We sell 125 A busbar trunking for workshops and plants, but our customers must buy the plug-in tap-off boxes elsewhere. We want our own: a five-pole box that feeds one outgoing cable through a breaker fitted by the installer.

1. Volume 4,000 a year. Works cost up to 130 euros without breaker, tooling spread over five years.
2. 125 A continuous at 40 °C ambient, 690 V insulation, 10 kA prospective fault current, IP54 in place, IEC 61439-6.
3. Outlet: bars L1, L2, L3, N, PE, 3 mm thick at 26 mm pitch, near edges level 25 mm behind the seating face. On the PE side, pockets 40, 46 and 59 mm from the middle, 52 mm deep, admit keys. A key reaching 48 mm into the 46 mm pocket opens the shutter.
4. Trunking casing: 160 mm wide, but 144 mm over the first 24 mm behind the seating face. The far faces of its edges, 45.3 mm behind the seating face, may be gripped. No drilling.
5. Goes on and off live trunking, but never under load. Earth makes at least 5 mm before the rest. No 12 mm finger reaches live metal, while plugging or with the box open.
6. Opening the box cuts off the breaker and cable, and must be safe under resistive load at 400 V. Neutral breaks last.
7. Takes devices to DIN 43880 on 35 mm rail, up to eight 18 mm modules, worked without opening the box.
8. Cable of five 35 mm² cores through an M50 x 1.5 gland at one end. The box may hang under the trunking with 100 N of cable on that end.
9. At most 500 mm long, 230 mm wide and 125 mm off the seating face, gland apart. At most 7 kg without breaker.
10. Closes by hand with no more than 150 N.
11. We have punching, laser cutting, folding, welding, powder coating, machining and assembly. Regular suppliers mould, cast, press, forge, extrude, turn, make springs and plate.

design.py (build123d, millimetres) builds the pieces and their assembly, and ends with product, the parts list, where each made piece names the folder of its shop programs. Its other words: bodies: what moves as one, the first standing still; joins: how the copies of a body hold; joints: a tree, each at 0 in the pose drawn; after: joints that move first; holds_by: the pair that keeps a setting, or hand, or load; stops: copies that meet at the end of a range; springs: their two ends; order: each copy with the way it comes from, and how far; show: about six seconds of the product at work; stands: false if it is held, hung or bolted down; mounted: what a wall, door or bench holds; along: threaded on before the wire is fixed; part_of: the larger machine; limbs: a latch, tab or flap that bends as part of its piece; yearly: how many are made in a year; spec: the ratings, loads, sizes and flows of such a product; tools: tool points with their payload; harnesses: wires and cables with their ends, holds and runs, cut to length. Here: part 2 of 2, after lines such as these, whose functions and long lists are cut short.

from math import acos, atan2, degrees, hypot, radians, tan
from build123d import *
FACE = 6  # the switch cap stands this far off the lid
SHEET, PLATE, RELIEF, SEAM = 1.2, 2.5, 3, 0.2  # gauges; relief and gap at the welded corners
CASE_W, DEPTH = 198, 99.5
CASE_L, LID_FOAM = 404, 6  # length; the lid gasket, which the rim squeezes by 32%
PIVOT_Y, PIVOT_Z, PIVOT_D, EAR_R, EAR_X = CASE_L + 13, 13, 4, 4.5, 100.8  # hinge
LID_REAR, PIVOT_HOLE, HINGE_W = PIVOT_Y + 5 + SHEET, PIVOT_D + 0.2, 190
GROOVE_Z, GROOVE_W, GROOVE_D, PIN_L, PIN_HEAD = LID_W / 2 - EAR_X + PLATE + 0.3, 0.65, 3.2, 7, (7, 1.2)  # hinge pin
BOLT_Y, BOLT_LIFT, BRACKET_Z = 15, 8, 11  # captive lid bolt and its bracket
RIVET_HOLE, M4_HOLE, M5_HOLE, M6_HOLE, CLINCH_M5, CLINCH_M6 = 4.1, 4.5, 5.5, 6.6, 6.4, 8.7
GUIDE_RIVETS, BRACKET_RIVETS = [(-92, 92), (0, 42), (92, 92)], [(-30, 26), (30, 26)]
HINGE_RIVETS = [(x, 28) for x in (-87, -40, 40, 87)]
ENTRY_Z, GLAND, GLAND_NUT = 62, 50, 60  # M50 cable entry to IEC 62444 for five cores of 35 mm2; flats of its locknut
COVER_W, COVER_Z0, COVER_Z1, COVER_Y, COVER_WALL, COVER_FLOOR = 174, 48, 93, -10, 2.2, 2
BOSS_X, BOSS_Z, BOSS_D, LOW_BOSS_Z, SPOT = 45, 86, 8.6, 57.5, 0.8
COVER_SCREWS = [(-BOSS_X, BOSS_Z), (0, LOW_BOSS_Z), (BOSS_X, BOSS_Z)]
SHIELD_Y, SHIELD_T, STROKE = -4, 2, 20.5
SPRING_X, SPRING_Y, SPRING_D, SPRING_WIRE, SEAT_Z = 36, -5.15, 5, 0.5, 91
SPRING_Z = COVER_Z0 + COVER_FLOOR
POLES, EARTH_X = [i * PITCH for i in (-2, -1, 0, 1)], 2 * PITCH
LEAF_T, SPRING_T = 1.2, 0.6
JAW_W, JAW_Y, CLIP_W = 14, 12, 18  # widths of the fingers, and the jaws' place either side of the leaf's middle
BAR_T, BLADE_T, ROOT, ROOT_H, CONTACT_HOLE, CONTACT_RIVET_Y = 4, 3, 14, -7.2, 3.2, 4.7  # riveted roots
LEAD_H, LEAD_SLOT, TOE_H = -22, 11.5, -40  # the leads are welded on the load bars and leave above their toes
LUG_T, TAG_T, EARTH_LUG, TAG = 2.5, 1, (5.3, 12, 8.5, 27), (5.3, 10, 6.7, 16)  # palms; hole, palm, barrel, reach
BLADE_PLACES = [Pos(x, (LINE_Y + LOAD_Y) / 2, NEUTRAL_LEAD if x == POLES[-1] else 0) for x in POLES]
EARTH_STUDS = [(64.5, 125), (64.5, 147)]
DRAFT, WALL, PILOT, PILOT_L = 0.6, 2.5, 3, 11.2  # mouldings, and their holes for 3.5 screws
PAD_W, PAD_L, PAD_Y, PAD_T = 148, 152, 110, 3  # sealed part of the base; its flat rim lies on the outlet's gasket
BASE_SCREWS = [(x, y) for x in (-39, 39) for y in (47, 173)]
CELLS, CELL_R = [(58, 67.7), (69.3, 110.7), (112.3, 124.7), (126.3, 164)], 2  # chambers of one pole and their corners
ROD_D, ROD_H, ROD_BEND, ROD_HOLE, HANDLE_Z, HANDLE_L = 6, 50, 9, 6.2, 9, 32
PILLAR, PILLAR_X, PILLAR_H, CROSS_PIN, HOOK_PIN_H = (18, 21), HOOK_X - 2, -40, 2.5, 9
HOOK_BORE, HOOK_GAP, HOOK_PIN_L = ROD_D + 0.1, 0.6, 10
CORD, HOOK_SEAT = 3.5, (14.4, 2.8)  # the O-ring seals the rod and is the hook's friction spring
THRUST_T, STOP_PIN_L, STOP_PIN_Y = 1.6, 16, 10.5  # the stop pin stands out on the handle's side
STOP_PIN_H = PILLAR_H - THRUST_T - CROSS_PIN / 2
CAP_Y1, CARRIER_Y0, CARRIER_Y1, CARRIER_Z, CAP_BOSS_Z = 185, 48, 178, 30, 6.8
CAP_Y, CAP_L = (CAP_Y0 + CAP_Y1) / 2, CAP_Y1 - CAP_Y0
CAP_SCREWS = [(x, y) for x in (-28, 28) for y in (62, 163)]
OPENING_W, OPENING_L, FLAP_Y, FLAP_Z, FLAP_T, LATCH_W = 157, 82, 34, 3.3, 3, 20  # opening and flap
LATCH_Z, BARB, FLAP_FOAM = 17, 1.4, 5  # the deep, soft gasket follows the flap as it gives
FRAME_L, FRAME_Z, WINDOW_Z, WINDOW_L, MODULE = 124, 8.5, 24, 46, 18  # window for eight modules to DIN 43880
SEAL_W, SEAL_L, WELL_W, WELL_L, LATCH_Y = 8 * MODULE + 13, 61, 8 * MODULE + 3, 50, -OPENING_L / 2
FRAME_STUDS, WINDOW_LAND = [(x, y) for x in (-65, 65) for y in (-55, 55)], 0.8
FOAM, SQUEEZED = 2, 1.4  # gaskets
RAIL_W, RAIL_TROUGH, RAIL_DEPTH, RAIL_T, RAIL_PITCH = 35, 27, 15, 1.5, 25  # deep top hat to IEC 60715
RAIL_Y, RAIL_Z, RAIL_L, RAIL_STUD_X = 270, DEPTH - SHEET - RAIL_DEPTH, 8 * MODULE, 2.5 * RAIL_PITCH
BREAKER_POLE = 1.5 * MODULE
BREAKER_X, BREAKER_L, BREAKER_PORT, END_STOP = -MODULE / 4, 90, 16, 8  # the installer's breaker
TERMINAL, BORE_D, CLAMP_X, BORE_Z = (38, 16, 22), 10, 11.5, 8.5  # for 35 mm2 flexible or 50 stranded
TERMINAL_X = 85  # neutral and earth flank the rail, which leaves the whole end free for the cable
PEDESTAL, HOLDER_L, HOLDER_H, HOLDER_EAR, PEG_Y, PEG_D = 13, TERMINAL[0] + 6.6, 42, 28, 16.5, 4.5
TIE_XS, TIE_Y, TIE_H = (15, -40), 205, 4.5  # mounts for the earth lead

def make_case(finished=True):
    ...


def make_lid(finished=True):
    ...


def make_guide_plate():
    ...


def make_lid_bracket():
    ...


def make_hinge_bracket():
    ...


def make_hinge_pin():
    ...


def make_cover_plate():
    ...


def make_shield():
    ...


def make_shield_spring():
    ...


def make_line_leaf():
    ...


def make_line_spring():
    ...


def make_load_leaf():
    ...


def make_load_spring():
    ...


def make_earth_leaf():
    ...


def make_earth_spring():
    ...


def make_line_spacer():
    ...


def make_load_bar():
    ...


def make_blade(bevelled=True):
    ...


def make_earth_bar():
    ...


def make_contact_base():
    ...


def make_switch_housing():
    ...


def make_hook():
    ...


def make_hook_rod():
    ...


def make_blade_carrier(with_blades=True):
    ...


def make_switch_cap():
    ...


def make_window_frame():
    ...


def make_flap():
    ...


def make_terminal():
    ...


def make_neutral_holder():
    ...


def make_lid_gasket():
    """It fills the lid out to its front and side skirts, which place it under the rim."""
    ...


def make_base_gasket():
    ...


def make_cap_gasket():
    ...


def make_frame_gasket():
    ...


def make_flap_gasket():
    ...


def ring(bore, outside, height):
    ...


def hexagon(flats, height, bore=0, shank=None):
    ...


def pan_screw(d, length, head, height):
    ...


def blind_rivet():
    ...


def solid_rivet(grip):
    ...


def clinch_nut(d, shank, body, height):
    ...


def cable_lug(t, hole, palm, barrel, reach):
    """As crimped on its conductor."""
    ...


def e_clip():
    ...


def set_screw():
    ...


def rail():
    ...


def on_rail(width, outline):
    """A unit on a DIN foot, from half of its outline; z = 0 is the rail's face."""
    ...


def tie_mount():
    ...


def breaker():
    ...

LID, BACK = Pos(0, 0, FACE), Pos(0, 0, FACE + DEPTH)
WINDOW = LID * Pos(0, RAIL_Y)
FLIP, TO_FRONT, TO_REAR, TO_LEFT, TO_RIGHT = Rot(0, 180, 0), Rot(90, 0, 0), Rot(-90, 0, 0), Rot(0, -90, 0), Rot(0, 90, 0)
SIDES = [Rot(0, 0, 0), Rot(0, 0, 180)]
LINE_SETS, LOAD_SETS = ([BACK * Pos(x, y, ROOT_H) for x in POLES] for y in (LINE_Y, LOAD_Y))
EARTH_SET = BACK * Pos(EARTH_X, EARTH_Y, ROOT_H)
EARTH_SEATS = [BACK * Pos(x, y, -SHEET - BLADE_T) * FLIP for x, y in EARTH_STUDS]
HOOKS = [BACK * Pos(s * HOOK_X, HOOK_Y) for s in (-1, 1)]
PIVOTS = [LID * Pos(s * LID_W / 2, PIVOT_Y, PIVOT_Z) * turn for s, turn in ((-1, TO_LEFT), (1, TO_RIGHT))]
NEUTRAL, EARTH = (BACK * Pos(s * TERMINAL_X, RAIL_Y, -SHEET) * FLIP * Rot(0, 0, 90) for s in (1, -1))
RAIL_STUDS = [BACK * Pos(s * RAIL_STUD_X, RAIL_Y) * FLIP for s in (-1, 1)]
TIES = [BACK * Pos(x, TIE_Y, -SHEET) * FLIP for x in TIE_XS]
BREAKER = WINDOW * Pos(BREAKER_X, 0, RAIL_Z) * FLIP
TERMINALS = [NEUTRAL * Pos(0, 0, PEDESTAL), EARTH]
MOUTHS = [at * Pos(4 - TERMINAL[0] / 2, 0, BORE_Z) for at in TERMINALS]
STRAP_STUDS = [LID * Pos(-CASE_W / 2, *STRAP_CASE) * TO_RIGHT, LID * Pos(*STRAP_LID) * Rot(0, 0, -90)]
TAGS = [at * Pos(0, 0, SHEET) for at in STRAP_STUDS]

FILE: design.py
M5_CLAMPS = [*[tag * Pos(0, 0, TAG_T) for tag in TAGS], EARTH * Pos(0, 0, TERMINAL[2]), EARTH_SEATS[0], EARTH_SEATS[1] * Pos(0, 0, LUG_T),
             *[at * Pos(0, 0, SHEET + RAIL_T) for at in RAIL_STUDS]]
BOLT = LID * Pos(0, BOLT_Y) * FLIP * Rot(0, 0, 30)
PACK, EARTH_PACK = (t + 2 * (LEAF_T + SPRING_T) for t in (BAR_T, BLADE_T))

if __name__ == "__main__":
    assembly = Compound(children=[
        LID * make_case(),  # Case-1
        LID * make_guide_plate(),  # Guide plate-1
        LID * Pos(0, SHEET) * make_lid_bracket(),  # Lid bracket-1
        LID * Pos(0, CASE_L) * make_hinge_bracket(),  # Hinge bracket-1
        *[LID * at * blind_rivet() for at in [Pos(x, -PLATE, z) * TO_FRONT for x, z in GUIDE_RIVETS]
          + [Pos(x, 0, z) * TO_FRONT for x, z in BRACKET_RIVETS] + [Pos(x, CASE_L + PLATE, z) * TO_REAR for x, z in HINGE_RIVETS]],  # Blind rivet
        LID * make_cover_plate(),  # Cover plate-1
        LID * make_shield(),  # Shield-1
        *[LID * Pos(s * SPRING_X, SPRING_Y, SPRING_Z) * make_shield_spring() for s in (-1, 1)],  # Shield spring
        *[LID * Pos(x, COVER_Y + SPOT, z) * TO_FRONT * Rot(0, 0, 45) * pan_screw(5, 14, 9.5, 3.7) for x, z in COVER_SCREWS],  # Cover screw
        *[LID * Pos(x, SHEET, z) * TO_REAR * clinch_nut(5, CLINCH_M5, 8.7, 2) for x, z in COVER_SCREWS],  # Cover nut
        BACK * make_contact_base(),  # Contact base-1
        BACK * Pos(0, PAD_Y, SQUEEZED - FOAM) * make_base_gasket(),  # Base gasket-1
        BACK * make_switch_housing(),  # Switch housing-1
        *[BACK * Pos(x, y, 1.3) * pan_screw(3.5, 13, 6.6, 2.9) for x, y in BASE_SCREWS],  # Base screw
        *[at * make_line_spacer() for at in LINE_SETS],  # Line spacer
        *[at * side * make_line_leaf() for at in LINE_SETS for side in SIDES],  # Line leaf
        *[at * side * make_line_spring() for at in LINE_SETS for side in SIDES],  # Line spring
        *[at * make_load_bar() for at in LOAD_SETS],  # Load bar
        *[at * side * make_load_leaf() for at in LOAD_SETS for side in SIDES],  # Load leaf
        *[at * side * make_load_spring() for at in LOAD_SETS for side in SIDES],  # Load spring
        *[at * Pos(PACK / 2, s * y) * TO_RIGHT * solid_rivet(PACK) for sets, y in ((LINE_SETS, JAW_Y), (LOAD_SETS, CONTACT_RIVET_Y))
          for at in sets for s in (-1, 1)],  # Contact rivet
        LID * Pos(0, BOLT_Y, BRACKET_Z + PLATE) * clinch_nut(6, CLINCH_M6, 11, 4),  # Clinch nut-1
        EARTH_SET * make_earth_bar(),  # Earth bar-1
        *[EARTH_SET * side * make_earth_leaf() for side in SIDES],  # Earth leaf
        *[EARTH_SET * side * make_earth_spring() for side in SIDES],  # Earth spring
        *[EARTH_SET * Pos(EARTH_PACK / 2, s * CONTACT_RIVET_Y) * TO_RIGHT * solid_rivet(EARTH_PACK) for s in (-1, 1)],  # Earth rivet
        *[BACK * Pos(x, y) * FLIP * ring(0, 5, 16) for x, y in EARTH_STUDS],  # Earth stud
        EARTH_SEATS[1] * cable_lug(LUG_T, *EARTH_LUG),  # Earth lug-1
        *[at * side * make_hook() for at, side in zip(HOOKS, SIDES)],  # Hook
        *[at * make_hook_rod() for at in HOOKS],  # Hook rod
        *[at * Pos(0, 0, HOOK_SEAT[1] / 2) * Torus((ROD_D + CORD) / 2, CORD / 2) for at in HOOKS],  # Hook seal
        *[at * Pos(0, HOOK_PIN_L / 2, HOOK_PIN_H) * TO_FRONT * ring(0, CROSS_PIN, HOOK_PIN_L) for at in HOOKS],  # Hook pin
        *[at * Pos(0, STOP_PIN_Y, STOP_PIN_H) * TO_FRONT * ring(0, CROSS_PIN, STOP_PIN_L) for at in HOOKS],  # Stop pin
        *[at * Pos(0, 0, PILLAR_H - THRUST_T) * ring(6.4, 12, THRUST_T) for at in HOOKS],  # Thrust washer
        WINDOW * Pos(0, 0, RAIL_Z) * rail(),  # Rail-1
        *[at * ring(0, 5, 12) for at in RAIL_STUDS],  # Rail stud
        BREAKER * breaker(),  # Breaker-1
        *[BREAKER * Pos(s * (3 * BREAKER_POLE + END_STOP) / 2, 0) * on_rail(END_STOP, [(24, -5), (24, 20), (16, 28)]) for s in (-1, 1)],  # End stop
        *[at * tie_mount() for at in TIES],  # Tie mount
        NEUTRAL * make_neutral_holder(),  # Neutral holder-1
        *[NEUTRAL * Pos(s * HOLDER_EAR, 0, -SHEET) * ring(0, 4, 10) for s in (-1, 1)],  # Holder stud
        *[at * make_terminal() for at in TERMINALS],  # Terminal
        *[at * Pos(s * CLAMP_X, 0, BORE_Z + 19) * set_screw() for at in TERMINALS for s in (-1, 1)],  # Terminal screw
        TERMINALS[0] * Pos(0, 0, TERMINAL[2]) * pan_screw(4.8, 32, 9.1, 4),  # Neutral screw-1
        EARTH * Pos(0, 0, -SHEET) * ring(0, 5, 30),  # Terminal stud-1
        *[at * ring(0, 5, 10) for at in STRAP_STUDS],  # Strap stud
        *[at * cable_lug(TAG_T, *TAG) for at in TAGS],  # Ring tag
        *[at * ring(5.3, 11, 1.2) for at in M5_CLAMPS],  # Earth washer
        *[at * Pos(0, 0, 1.2) * hexagon(8, 4.7, 5) for at in M5_CLAMPS],  # Nut M5
        LID * Pos(0, CASE_L, ENTRY_Z) * TO_REAR * hexagon(55, 5, shank=(GLAND, 10)),  # Entry plug-1
        LID * Pos(0, CASE_L - SHEET, ENTRY_Z) * TO_FRONT * hexagon(GLAND_NUT, 6, GLAND),  # Entry nut-1
        LID * make_lid(),  # Lid-1
        LID * Pos(0, CASE_L / 2, SHEET) * make_lid_gasket(),  # Lid gasket-1
        *[at * make_hinge_pin() for at in PIVOTS],  # Hinge pin
        *[at * Pos(0, 0, 0.025 - GROOVE_Z - GROOVE_W) * e_clip() for at in PIVOTS],  # Hinge clip
        BOLT * Pos(0, 0, 1.6) * hexagon(10, 4, shank=(6, 20)),  # Lid bolt-1
        BOLT * ring(6.4, 12, 1.6),  # Sealing washer-1
        LID * Pos(0, BOLT_Y, SHEET + BOLT_LIFT) * ring(6, 10, 0.8),  # Bolt retainer-1
        LID * make_switch_cap(),  # Switch cap-1
        LID * Pos(0, CAP_Y, -FOAM) * make_cap_gasket(),  # Cap gasket-1
        LID * make_blade_carrier(),  # Blade carrier-1
        *[LID * at * make_blade() for at in BLADE_PLACES],  # Blade
        *[LID * Pos(x, y, CAP_BOSS_Z + WALL) * pan_screw(3.5, 13, 6.6, 2.9) for x, y in CAP_SCREWS],  # Carrier screw
        WINDOW * make_window_frame(),  # Window frame-1
        WINDOW * Pos(0, 0, SHEET) * make_frame_gasket(),  # Frame gasket-1
        WINDOW * make_flap(),  # Flap-1
        WINDOW * Pos(0, 0, FRAME_Z - FLAP_FOAM) * make_flap_gasket(),  # Flap gasket-1
        *[WINDOW * Pos(x, y) * ring(0, 4, 18) for x, y in FRAME_STUDS],  # Frame stud
        *[at * hexagon(7, 5, 4) for at in [WINDOW * Pos(x, y, FRAME_Z + WALL) for x, y in FRAME_STUDS]
          + [NEUTRAL * Pos(s * HOLDER_EAR, 0, WALL) for s in (-1, 1)]],  # Nut M4
    ])


LEFT, RIGHT, FRONT, REAR, BELOW, ABOVE = [-1, 0, 0], [1, 0, 0], [0, -1, 0], [0, 1, 0], [0, 0, -1], [0, 0, 1]


def made(name, material, finish, **more):
    return {name: {"folder": name.lower().replace(" ", "_"), "material": material, "finish": finish, **more}}


def bought(name, material, finish, **more):
    return {"bought": name, "material": material, "finish": finish, **more}


def copies(name, *numbers):
    return [f"{name}-{n}" for n in numbers]


def put(names, way, travel, **more):
    return {"put": names, "from": way, "travel": travel, **more}


def contact_set(group, bar, kind, rivet, n, first):
    """Riveting a leaf and a spring to each side of a bar."""
    steps = [{"put": [bar]}]
    for piece in ("leaf", "spring"):
        steps += [put([f"{kind} {piece}-{2 * n - 1}"], RIGHT, 15), put([f"{kind} {piece}-{2 * n}"], LEFT, 15)]
    return {"group": group, "steps": steps + [put(copies(rivet, first, first + 1), RIGHT, 15)]}


def ring_end(on, lug, at, sizes, out=REAR):
    hole, _, barrel, reach = sizes
    return {"on": on, "drawn": lug, "by": f"ring M{int(hole)}", "at": list((at * Pos(0, reach, barrel / 2)).position), "out": out}


def welded_end(n):
    return {"on": f"Load bar-{n}", "by": "weld", "at": [POLES[n - 1] - BAR_T / 2, CELLS[3][1] - 1.5, FACE + DEPTH + LEAD_H], "out": REAR}


def ferrule(on, at):
    return {"on": on, "by": "ferrule", "at": list(at.position), "out": FRONT, "after": on}


def lead(net, start, way, end, wire, amps, after, **more):
    return {"name": net + " lead", "after": after, "ends": {"a": start, "b": end}, "runs": [["a", *way, "b"]],
            "wires": [[net.split()[-1], "a.1", "b.1", wire, amps]], **more}


FOUR, TWO = (1, 2, 3, 4), (1, 2)
GALVANISED, COPPER, STRIP, POLYAMIDE, GREY = "galvanised steel DX51D", "copper CuCr1Zr", "stainless spring steel 301", "PA6-GF30 V0", "#b4c0b6"
HOOK_STEEL = "alloy steel 42CrMo4"
# On the trunking the lid swings back until its far end lies on the casing, at about 190 degrees.
# The range is that of the box alone, and ends where the rear skirt's bend meets the hinge bracket
HEEL = (LID_REAR - 2 * SHEET - PIVOT_Y, 2 * SHEET - PIVOT_Z)
LID_OPEN = round(degrees(acos((CASE_L + PLATE + 2 * SHEET - PIVOT_Y) / hypot(*HEEL)) - atan2(HEEL[1], HEEL[0])), 1)
FLAP_OPEN = round(2 * degrees(atan2(OPENING_L / 2 - FLAP_Y, FLAP_Z)), 1)
BOLT_OPEN, LATCH_OPEN = 360 * BOLT_LIFT, 9

product = {
    "name": "Busbar trunking tap-off box 125 A",
    "yearly": 4000,
    "pieces": {
        **made("Case", GALVANISED, "zinc steel"),
        **made("Lid", "steel DC01", GREY + " paint"),
        **made("Guide plate", "structural steel S355", "zinc steel"),
        **made("Lid bracket", GALVANISED, "zinc steel"),
        **made("Hinge bracket", GALVANISED, "zinc steel"),
        **made("Hinge pin", "cold-heading steel C10C", "zinc steel"),
        **made("Cover plate", "PC-ABS V0", GREY + " plastic"),
        **made("Shield", "PC V0", "frosted clear"),
        **made("Shield spring", "stainless steel 304", "stainless steel"),
        **made("Contact base", POLYAMIDE, GREY + " plastic"),
        **made("Switch housing", POLYAMIDE, GREY + " plastic"),
        **made("Line spacer", "copper ETP", "silver"),
        **made("Line leaf", COPPER, "copper"),  # clip, root and the jaws' contact faces are silvered; all contacts are greased
        **made("Line spring", STRIP, "stainless steel", flexible=True),
        **made("Load bar", "copper ETP", "silver"),
        **made("Load leaf", COPPER, "silver"),
        **made("Load spring", STRIP, "stainless steel", flexible=True),
        **made("Earth bar", "copper ETP", "tin"),
        **made("Earth leaf", COPPER, "copper"),
        **made("Earth spring", STRIP, "stainless steel", flexible=True),
        **made("Hook", HOOK_STEEL, "black paint"),
        **made("Hook rod", "structural steel S355", "zinc steel"),
        **made("Neutral holder", POLYAMIDE, "blue plastic"),
        **made("Terminal", "brass C360", "tin"),
        **made("Switch cap", "PC-ABS V0", GREY + " plastic"),
        **made("Blade carrier", POLYAMIDE, GREY + " plastic"),
        **made("Blade", "copper ETP", "silver"),
        **made("Window frame", "PC-ABS V0", GREY + " plastic"),
        **made("Flap", "PC V0", "clear"),
        **{k: v for where in ("Lid", "Base", "Cap", "Frame", "Flap") for k, v in made(where + " gasket", "foam", "dark grey foam").items()},
        "Blind rivet": bought("blind rivet 4x10, closed end, ISO 15976", "steel", "zinc steel", set=True),
        "Contact rivet": {"bought": f"RIVET 3x{PACK:g}", "finish": "copper"},
        "Earth rivet": {"bought": f"RIVET 3x{EARTH_PACK:g}", "finish": "copper"},
        "Rail": bought("top hat rail IEC 60715 35 x 15 x 1.5, slotted, cut to length", "steel", "zinc steel"),
        "End stop": bought("snap-on end stop for 35 mm rail", "PA6", "grey plastic"),
        "Tie mount": bought("cable tie mount 19 x 19, self-adhesive", "PA6", "white plastic"),
        "Earth lug": bought("tubular cable lug 16 mm2 M5", "copper", "tin"),
        "Ring tag": bought("crimp ring terminal DIN 46234 10 mm2 M5", "copper", "tin"),
        "Earth washer": bought("conical spring washer DIN 6796 M5", "spring steel", "zinc steel"),
        "Hook pin": bought("spring pin ISO 8752 2.5x10", "spring steel", "blackened steel"),
        "Stop pin": bought("spring pin ISO 8752 2.5x16", "spring steel", "blackened steel"),
        "Bolt retainer": bought("push-on retaining washer M6", "PA6", "white plastic"),
        "Entry plug": bought("blanking plug M50x1.5 with sealing lip", "PA6", GREY + " plastic", grams=22,
                             threads=[{"male": True, "d": GLAND, "pitch": 1.5, "from": [0, 0, 0], "to": [0, 0, -10]}]),
        "Entry nut": bought("locknut M50x1.5", "PA6", GREY + " plastic",
                            threads=[{"male": False, "d": GLAND, "pitch": 1.5, "from": [0, 0, 0], "to": [0, 0, 6]}]),
        "Breaker": bought("miniature circuit breaker, 3-pole, 125 A 400 V 10 kA", "PA6", "white plastic", grams=750, prop=True),
        **{name: {"bought": standard} for name, standard in {
            "Cover screw": "ISO7045 M5x14", "Cover nut": "CLINCH M5", "Clinch nut": "CLINCH M6", "Base screw": "TAPPING 3.5x13",
            "Carrier screw": "TAPPING 3.5x13", "Neutral screw": "TAPPING 4.8x32", "Lid bolt": "ISO4017 M6x20", "Sealing washer": "NYLON M6",
            "Earth stud": "STUD M5x16", "Holder stud": "STUD M4x10", "Frame stud": "STUD M4x18", "Terminal stud": "STUD M5x30",
            "Strap stud": "STUD M5x10", "Rail stud": "STUD M5x12", "Nut M5": "ISO4032 M5", "Nut M4": "ISO10511 M4",
            "Hook seal": "ORING 6x3.5", "Thrust washer": "ISO7089 M6", "Terminal screw": "ISO4026 M8x16", "Hinge clip": "DIN6799 3.2"}.items()},
    },
    "bodies": {
        "case": ["Case-1"],
        "lid": ["Lid-1", "Lid gasket-1", "Switch cap-1", "Cap gasket-1", "Blade carrier-1", "Window frame-1", "Frame gasket-1", "Flap gasket-1",
                "Strap stud-2", "Ring tag-2", "Earth washer-2", "Nut M5-2",
                *[c for name in ("Blade", "Carrier screw", "Frame stud", "Nut M4") for c in copies(name, *FOUR)]],
        "bolt": ["Lid bolt-1", "Sealing washer-1", "Bolt retainer-1"],
        "flap": ["Flap-1"],
        "shield": ["Shield-1"],
        **{f"hook {n}": [f"{name}-{n}" for name in ("Hook", "Hook rod", "Hook pin", "Stop pin", "Thrust washer")] for n in TWO},
    },
    "joins": [
        # Clinch nuts and studs are swaged into the sheet; spring pins and the retainer are drawn at their fitted size
        *[[c, "Case-1", "press"] for c in copies("Cover nut", 1, 2, 3) + copies("Earth stud", *TWO) + copies("Holder stud", *TWO)
          + copies("Rail stud", *TWO) + ["Terminal stud-1", "Strap stud-1"]],
        *[[c, "Lid-1", "press"] for c in copies("Frame stud", *FOUR) + ["Strap stud-2"]], ["Clinch nut-1", "Lid bracket-1", "press"],
        *[["Blade carrier-1", c, "overmould"] for c in copies("Blade", *FOUR)],
        *[[f"{pin}-{n}", f"Hook rod-{n}", "press"] for pin in ("Hook pin", "Stop pin") for n in TWO],
        *[[f"{where} gasket-1", on, "glue"] for where, on in (("Lid", "Lid-1"), ("Cap", "Lid-1"), ("Frame", "Lid-1"), ("Base", "Contact base-1"))],
        ["Flap gasket-1", "Window frame-1", "glue"], *[[c, "Case-1", "glue"] for c in copies("Tie mount", *TWO)],
        ["Bolt retainer-1", "Lid bolt-1", "press"], *[[c, "Rail-1", "snap"] for c in ["Breaker-1", *copies("End stop", *TWO)]],
    ],
    "joints": [
        {"name": "bolt", "type": "turn-slide", "on": "lid", "moves": "bolt", "at": [0, BOLT_Y, FACE], "axis": BELOW, "range": [0, BOLT_LIFT],
         "holds_by": ["Lid bolt-1", "Clinch nut-1"]},
        # The bolt holds the lid shut. Undone, the lid is pulled out of the clips with about 60 N, and then hangs free.
        {"name": "lid", "type": "hinge", "on": "case", "moves": "lid", "at": [0, PIVOT_Y, FACE + PIVOT_Z], "axis": RIGHT, "range": [0, LID_OPEN],
         "after": {"bolt.slide": BOLT_LIFT}, "holds_by": ["Lid bolt-1", "Clinch nut-1"]},
        # The latch catches under the lid's edge and holds the flap on its gasket; unlatched, it swings freely
        {"name": "flap", "type": "hinge", "on": "lid", "moves": "flap", "at": [0, RAIL_Y + FLAP_Y, FACE + FLAP_Z], "axis": RIGHT,
         "range": [0, FLAP_OPEN], "after": {"latch": LATCH_OPEN}, "holds_by": ["Flap-1", "Flap gasket-1"]},
        {"name": "shield", "type": "slide", "on": "case", "moves": "shield", "at": [0, SHIELD_Y, FACE + BOSS_Z], "axis": BELOW, "range": [0, STROKE]},
        # A hook is free once the lid is 5 degrees ajar and in reach from 60; an open hook in turn bars the lid
        *[{"name": f"hook {n}", "type": "hinge", "on": "case", "moves": f"hook {n}", "at": list(at.position), "axis": axis, "range": [0, 90],
           "after": {"bolt.slide": BOLT_LIFT, "lid": 60}, "holds_by": [f"Hook seal-{n}", f"Hook-{n}"]}
          for n, at, axis in zip(TWO, HOOKS, (BELOW, ABOVE))],
    ],
    "limbs": [{"name": "latch", "of": "Flap-1", "box": [[-LATCH_W / 2 - 0.5, LATCH_Y - 2, -5], [LATCH_W / 2 + 0.5, LATCH_Y + 3.4, LATCH_Z - 1.5]],
               "at": [0, RAIL_Y + LATCH_Y + 2, FACE + LATCH_Z - 1.5], "axis": RIGHT, "range": [0, LATCH_OPEN]}],
    "stops": [
        {"joint": "lid", "at": 0, "between": ["Blade carrier-1", "Lid bracket-1"]},
        {"joint": "lid", "at": LID_OPEN, "between": ["Lid-1", "Hinge bracket-1"]},
        {"joint": "flap", "at": FLAP_OPEN, "between": ["Flap-1", "Lid-1"]},
        {"joint": "bolt.slide", "at": BOLT_LIFT, "between": ["Bolt retainer-1", "Lid-1"]},
        *[{"joint": "shield", "at": at, "between": ["Shield-1", "Cover plate-1"]} for at in (0, STROKE)],
        *[{"joint": f"hook {n}", "at": at, "between": [f"Stop pin-{n}", "Switch housing-1"]} for n in TWO for at in (0, 90)],
    ],
    "springs": [{"copy": f"Shield spring-{n}", "from": ["case", [s * SPRING_X, SPRING_Y, FACE + SPRING_Z]],
                 "to": ["shield", [s * SPRING_X, SPRING_Y, FACE + SEAT_Z]]} for n, s in zip(TWO, (-1, 1))],
    "order": [
        {"put": ["Case-1"]},
        put(copies("Cover nut", 1, 2, 3), REAR, 10),
        put(copies("Earth stud", *TWO) + copies("Holder stud", *TWO) + copies("Rail stud", *TWO) + ["Terminal stud-1"], ABOVE, 35),
        put(["Strap stud-1"], LEFT, 15),
        {"group": "catch", "steps": [{"put": ["Lid bracket-1"]}, put(["Clinch nut-1"], ABOVE, 30)]},
        put(["@catch"], BELOW, 40), put(["Guide plate-1"], FRONT, 10), put(copies("Blind rivet", 1, 2, 3, 4, 5), FRONT, 25),
        put(["Hinge bracket-1"], REAR, 10), put(copies("Blind rivet", 6, 7, 8, 9), REAR, 25),
        contact_set("earth", "Earth bar-1", "Earth", "Earth rivet", 1, 1),
        put(["@earth"], BELOW, 160), put(["Earth lug-1"], BELOW, 20), put(copies("Earth washer", 4, 5), BELOW, 20),
        put(copies("Nut M5", 4, 5), BELOW, 20),
        *[contact_set(f"line {n}", f"Line spacer-{n}", "Line", "Contact rivet", n, 2 * n - 1) for n in FOUR],
        *[contact_set(f"load {n}", f"Load bar-{n}", "Load", "Contact rivet", n, 2 * n + 7) for n in FOUR],
        {"group": "switch", "steps": [{"put": ["Switch housing-1"]}, *[put([f"@{side} {n}"], ABOVE, 70) for n in FOUR for side in ("line", "load")]]},
        {"group": "base", "steps": [{"put": ["Contact base-1"]}, put(["Base gasket-1"], BELOW, 15)]},
        put(["@switch"], BELOW, 150), put(["@base"], ABOVE, 60), put(copies("Base screw", *FOUR), ABOVE, 20),
        *[{"group": f"rod {n}", "steps": [{"put": [f"Hook rod-{n}"]}, put([f"Stop pin-{n}"], REAR, 12), put([f"Thrust washer-{n}"], ABOVE, 100)]}
          for n in TWO],
        *[put([f"@rod {n}"], BELOW, 150) for n in TWO],
        put(copies("Hook seal", *TWO), ABOVE, 55), put(copies("Hook", *TWO), ABOVE, 55), put(copies("Hook pin", *TWO), REAR, 12),
        put(["Neutral holder-1"], BELOW, 110), put(copies("Nut M4", 5, 6), BELOW, 15), put(copies("Terminal", *TWO), BELOW, 110),
        put(["Rail-1", *copies("Tie mount", *TWO)], BELOW, 100), put(copies("Earth washer", 3, 6, 7), BELOW, 20),
        put(["Neutral screw-1", *copies("Nut M5", 3, 6, 7)], BELOW, 40), put(copies("Terminal screw", *FOUR), BELOW, 20),
        # The breaker is pushed onto its three leads 5 off the rail, and then snapped on
        put(["Breaker-1"], BELOW, 100), put(copies("End stop", *TWO), BELOW, 100),
        put(["Entry plug-1"], REAR, 15), put(["Entry nut-1"], FRONT, 12),
        {"group": "shield", "steps": [{"put": ["Cover plate-1"]}, put(["Shield-1"], REAR, 10), put(copies("Shield spring", *TWO), REAR, 10)]},
        put(["@shield"], FRONT, 15), put(copies("Cover screw", 1, 2, 3), FRONT, 20),
        # The carrier is moulded round the blades
        {"group": "carrier", "steps": [{"put": copies("Blade", *FOUR)}, put(["Blade carrier-1"], BELOW, 50)]},
        {"group": "lid", "steps": [
            {"put": ["Lid-1"]}, put(copies("Frame stud", *FOUR) + ["Strap stud-2"], BELOW, 20), put(["Lid gasket-1", "Frame gasket-1"], ABOVE, 25),
            put(["Flap-1"], ABOVE, 25),
            {"group": "frame", "steps": [{"put": ["Window frame-1"]}, put(["Flap gasket-1"], BELOW, 10)]},
            put(["@frame"], ABOVE, 25), put(copies("Nut M4", *FOUR), ABOVE, 15),
            put(["Cap gasket-1"], BELOW, 10), put(["Switch cap-1"], BELOW, 15), put(["@carrier"], ABOVE, 25),
            put(copies("Carrier screw", *FOUR), ABOVE, 40), put(["Ring tag-2"], ABOVE, 15),
            put(["Earth washer-2"], ABOVE, 15), put(["Nut M5-2"], ABOVE, 15),
            put(["Sealing washer-1"], BELOW, 10), put(["Lid bolt-1"], BELOW, 25), put(["Bolt retainer-1"], ABOVE, 15)]},
        put(["Ring tag-1"], RIGHT, 12), put(["Earth washer-1"], RIGHT, 12), put(["Nut M5-1"], RIGHT, 12),
        put(["@lid"], BELOW, 70), put(["Hinge pin-1"], LEFT, 10), put(["Hinge pin-2"], RIGHT, 10), put(copies("Hinge clip", *TWO), ABOVE, 15),
    ],
    # The leads are welded on the load bars before these are riveted, and lug and tags crimped before they are bolted down
    "harnesses": [
        *[lead(f"L{n}", welded_end(n), [74 + n], ferrule("Breaker-1", BREAKER * Pos((2 - n) * BREAKER_POLE, 12 - BREAKER_L / 2, BREAKER_PORT)),
               f"35 mm2 {colour} silicone", 125, "@switch") for n, colour in ((1, "brown"), (2, "black"), (3, "grey"))],
        lead("N", welded_end(4), [116, [TERMINAL_X - 4, RAIL_Y - 42, FACE + DEPTH + LEAD_H]],
             ferrule("Terminal screw-1", MOUTHS[0]), "35 mm2 blue silicone", 125, "@switch"),
        lead("PE", ring_end("Earth stud-2", "Earth lug-1", EARTH_SEATS[1], EARTH_LUG), [68, "tie 1", 55, "tie 2", 76],
             ferrule("Terminal screw-3", MOUTHS[1]), "16 mm2 green-yellow flex", 0, "Terminal screw-3",
             holds={f"tie {n}": {"tie": f"Tie mount-{n}", "at": list((at * Pos(0, 0, TIE_H + 3.7)).position), "along": LEFT}
                    for n, at in zip(TWO, TIES)}),
        lead("Lid PE", ring_end("Strap stud-1", "Ring tag-1", TAGS[0], TAG), [210, [-70, 385, FACE + 33], [0, 385, FACE + 25]],
             ring_end("Strap stud-2", "Ring tag-2", TAGS[1], TAG, RIGHT), "10 mm2 green-yellow flex", 0, "Hinge clip-1"),
    ],
    "show": [
        {"move": {"bolt.slide": BOLT_LIFT, "bolt.turn": BOLT_OPEN}, "seconds": 0.6},
        {"move": {"lid": 90}, "seconds": 1.2},
        {"move": {"hook 1": 90, "hook 2": 90}, "seconds": 0.6},
        {"move": {"shield": STROKE}, "seconds": 0.6},
        {"move": {"hook 1": 0, "hook 2": 0}, "seconds": 0.6},
        {"move": {"lid": 0}, "seconds": 1.2},
        {"move": {"bolt.slide": 0, "bolt.turn": 0, "latch": LATCH_OPEN}, "seconds": 0.6},
        {"move": {"flap": 90}, "seconds": 0.8},
    ],
    "spec": {
        # The lid's disconnector, with two breaks a pole, is AC-21B to 400 V (resistive load, worked by hand); above that it only isolates.
        "volts": 690, "amps": 125, "hz": 50, "ka": 10, "cooling": "AN", "ip": "IP54",  # shut and plugged on
        "watts_lost": 18, "grams": 5600,  # as sold, without a breaker
        "size": [439, 207, 166],  # over the hinge pins and the switch cap
        "mates": [["Rail-1", "DIN rail"], ["Case-1", "gland hole M50", [0, CASE_L, FACE + ENTRY_Z], REAR], ["Earth stud-2", "stud M5"],
                  ["Contact base-1", "trunking outlet, five bars 3 thick at 26"]],
        # With its lid open, and so without load, the box goes on and off live trunking.
        "swap": {"pull": BELOW, "grip": "Case-1", "release": "hook 1", "live": True, "tools": True},  # both hooks are turned
        # The hooks carry the box and 100 N of cable at its far end, levered about the base's front rib.
        "loads": [{"on": "Hook-1", "newtons": 250, "way": ABOVE}, {"on": "Hook-2", "newtons": 250, "way": ABOVE},
                  {"in": "Case-1", "bar": 0.02}],  # the dust test's suction
    },
    # The trunking bears on the contact base and is gripped by the two hooks
    "stands": False, "mounted": ["Contact base-1"], "part_of": "busbar trunking run",
}
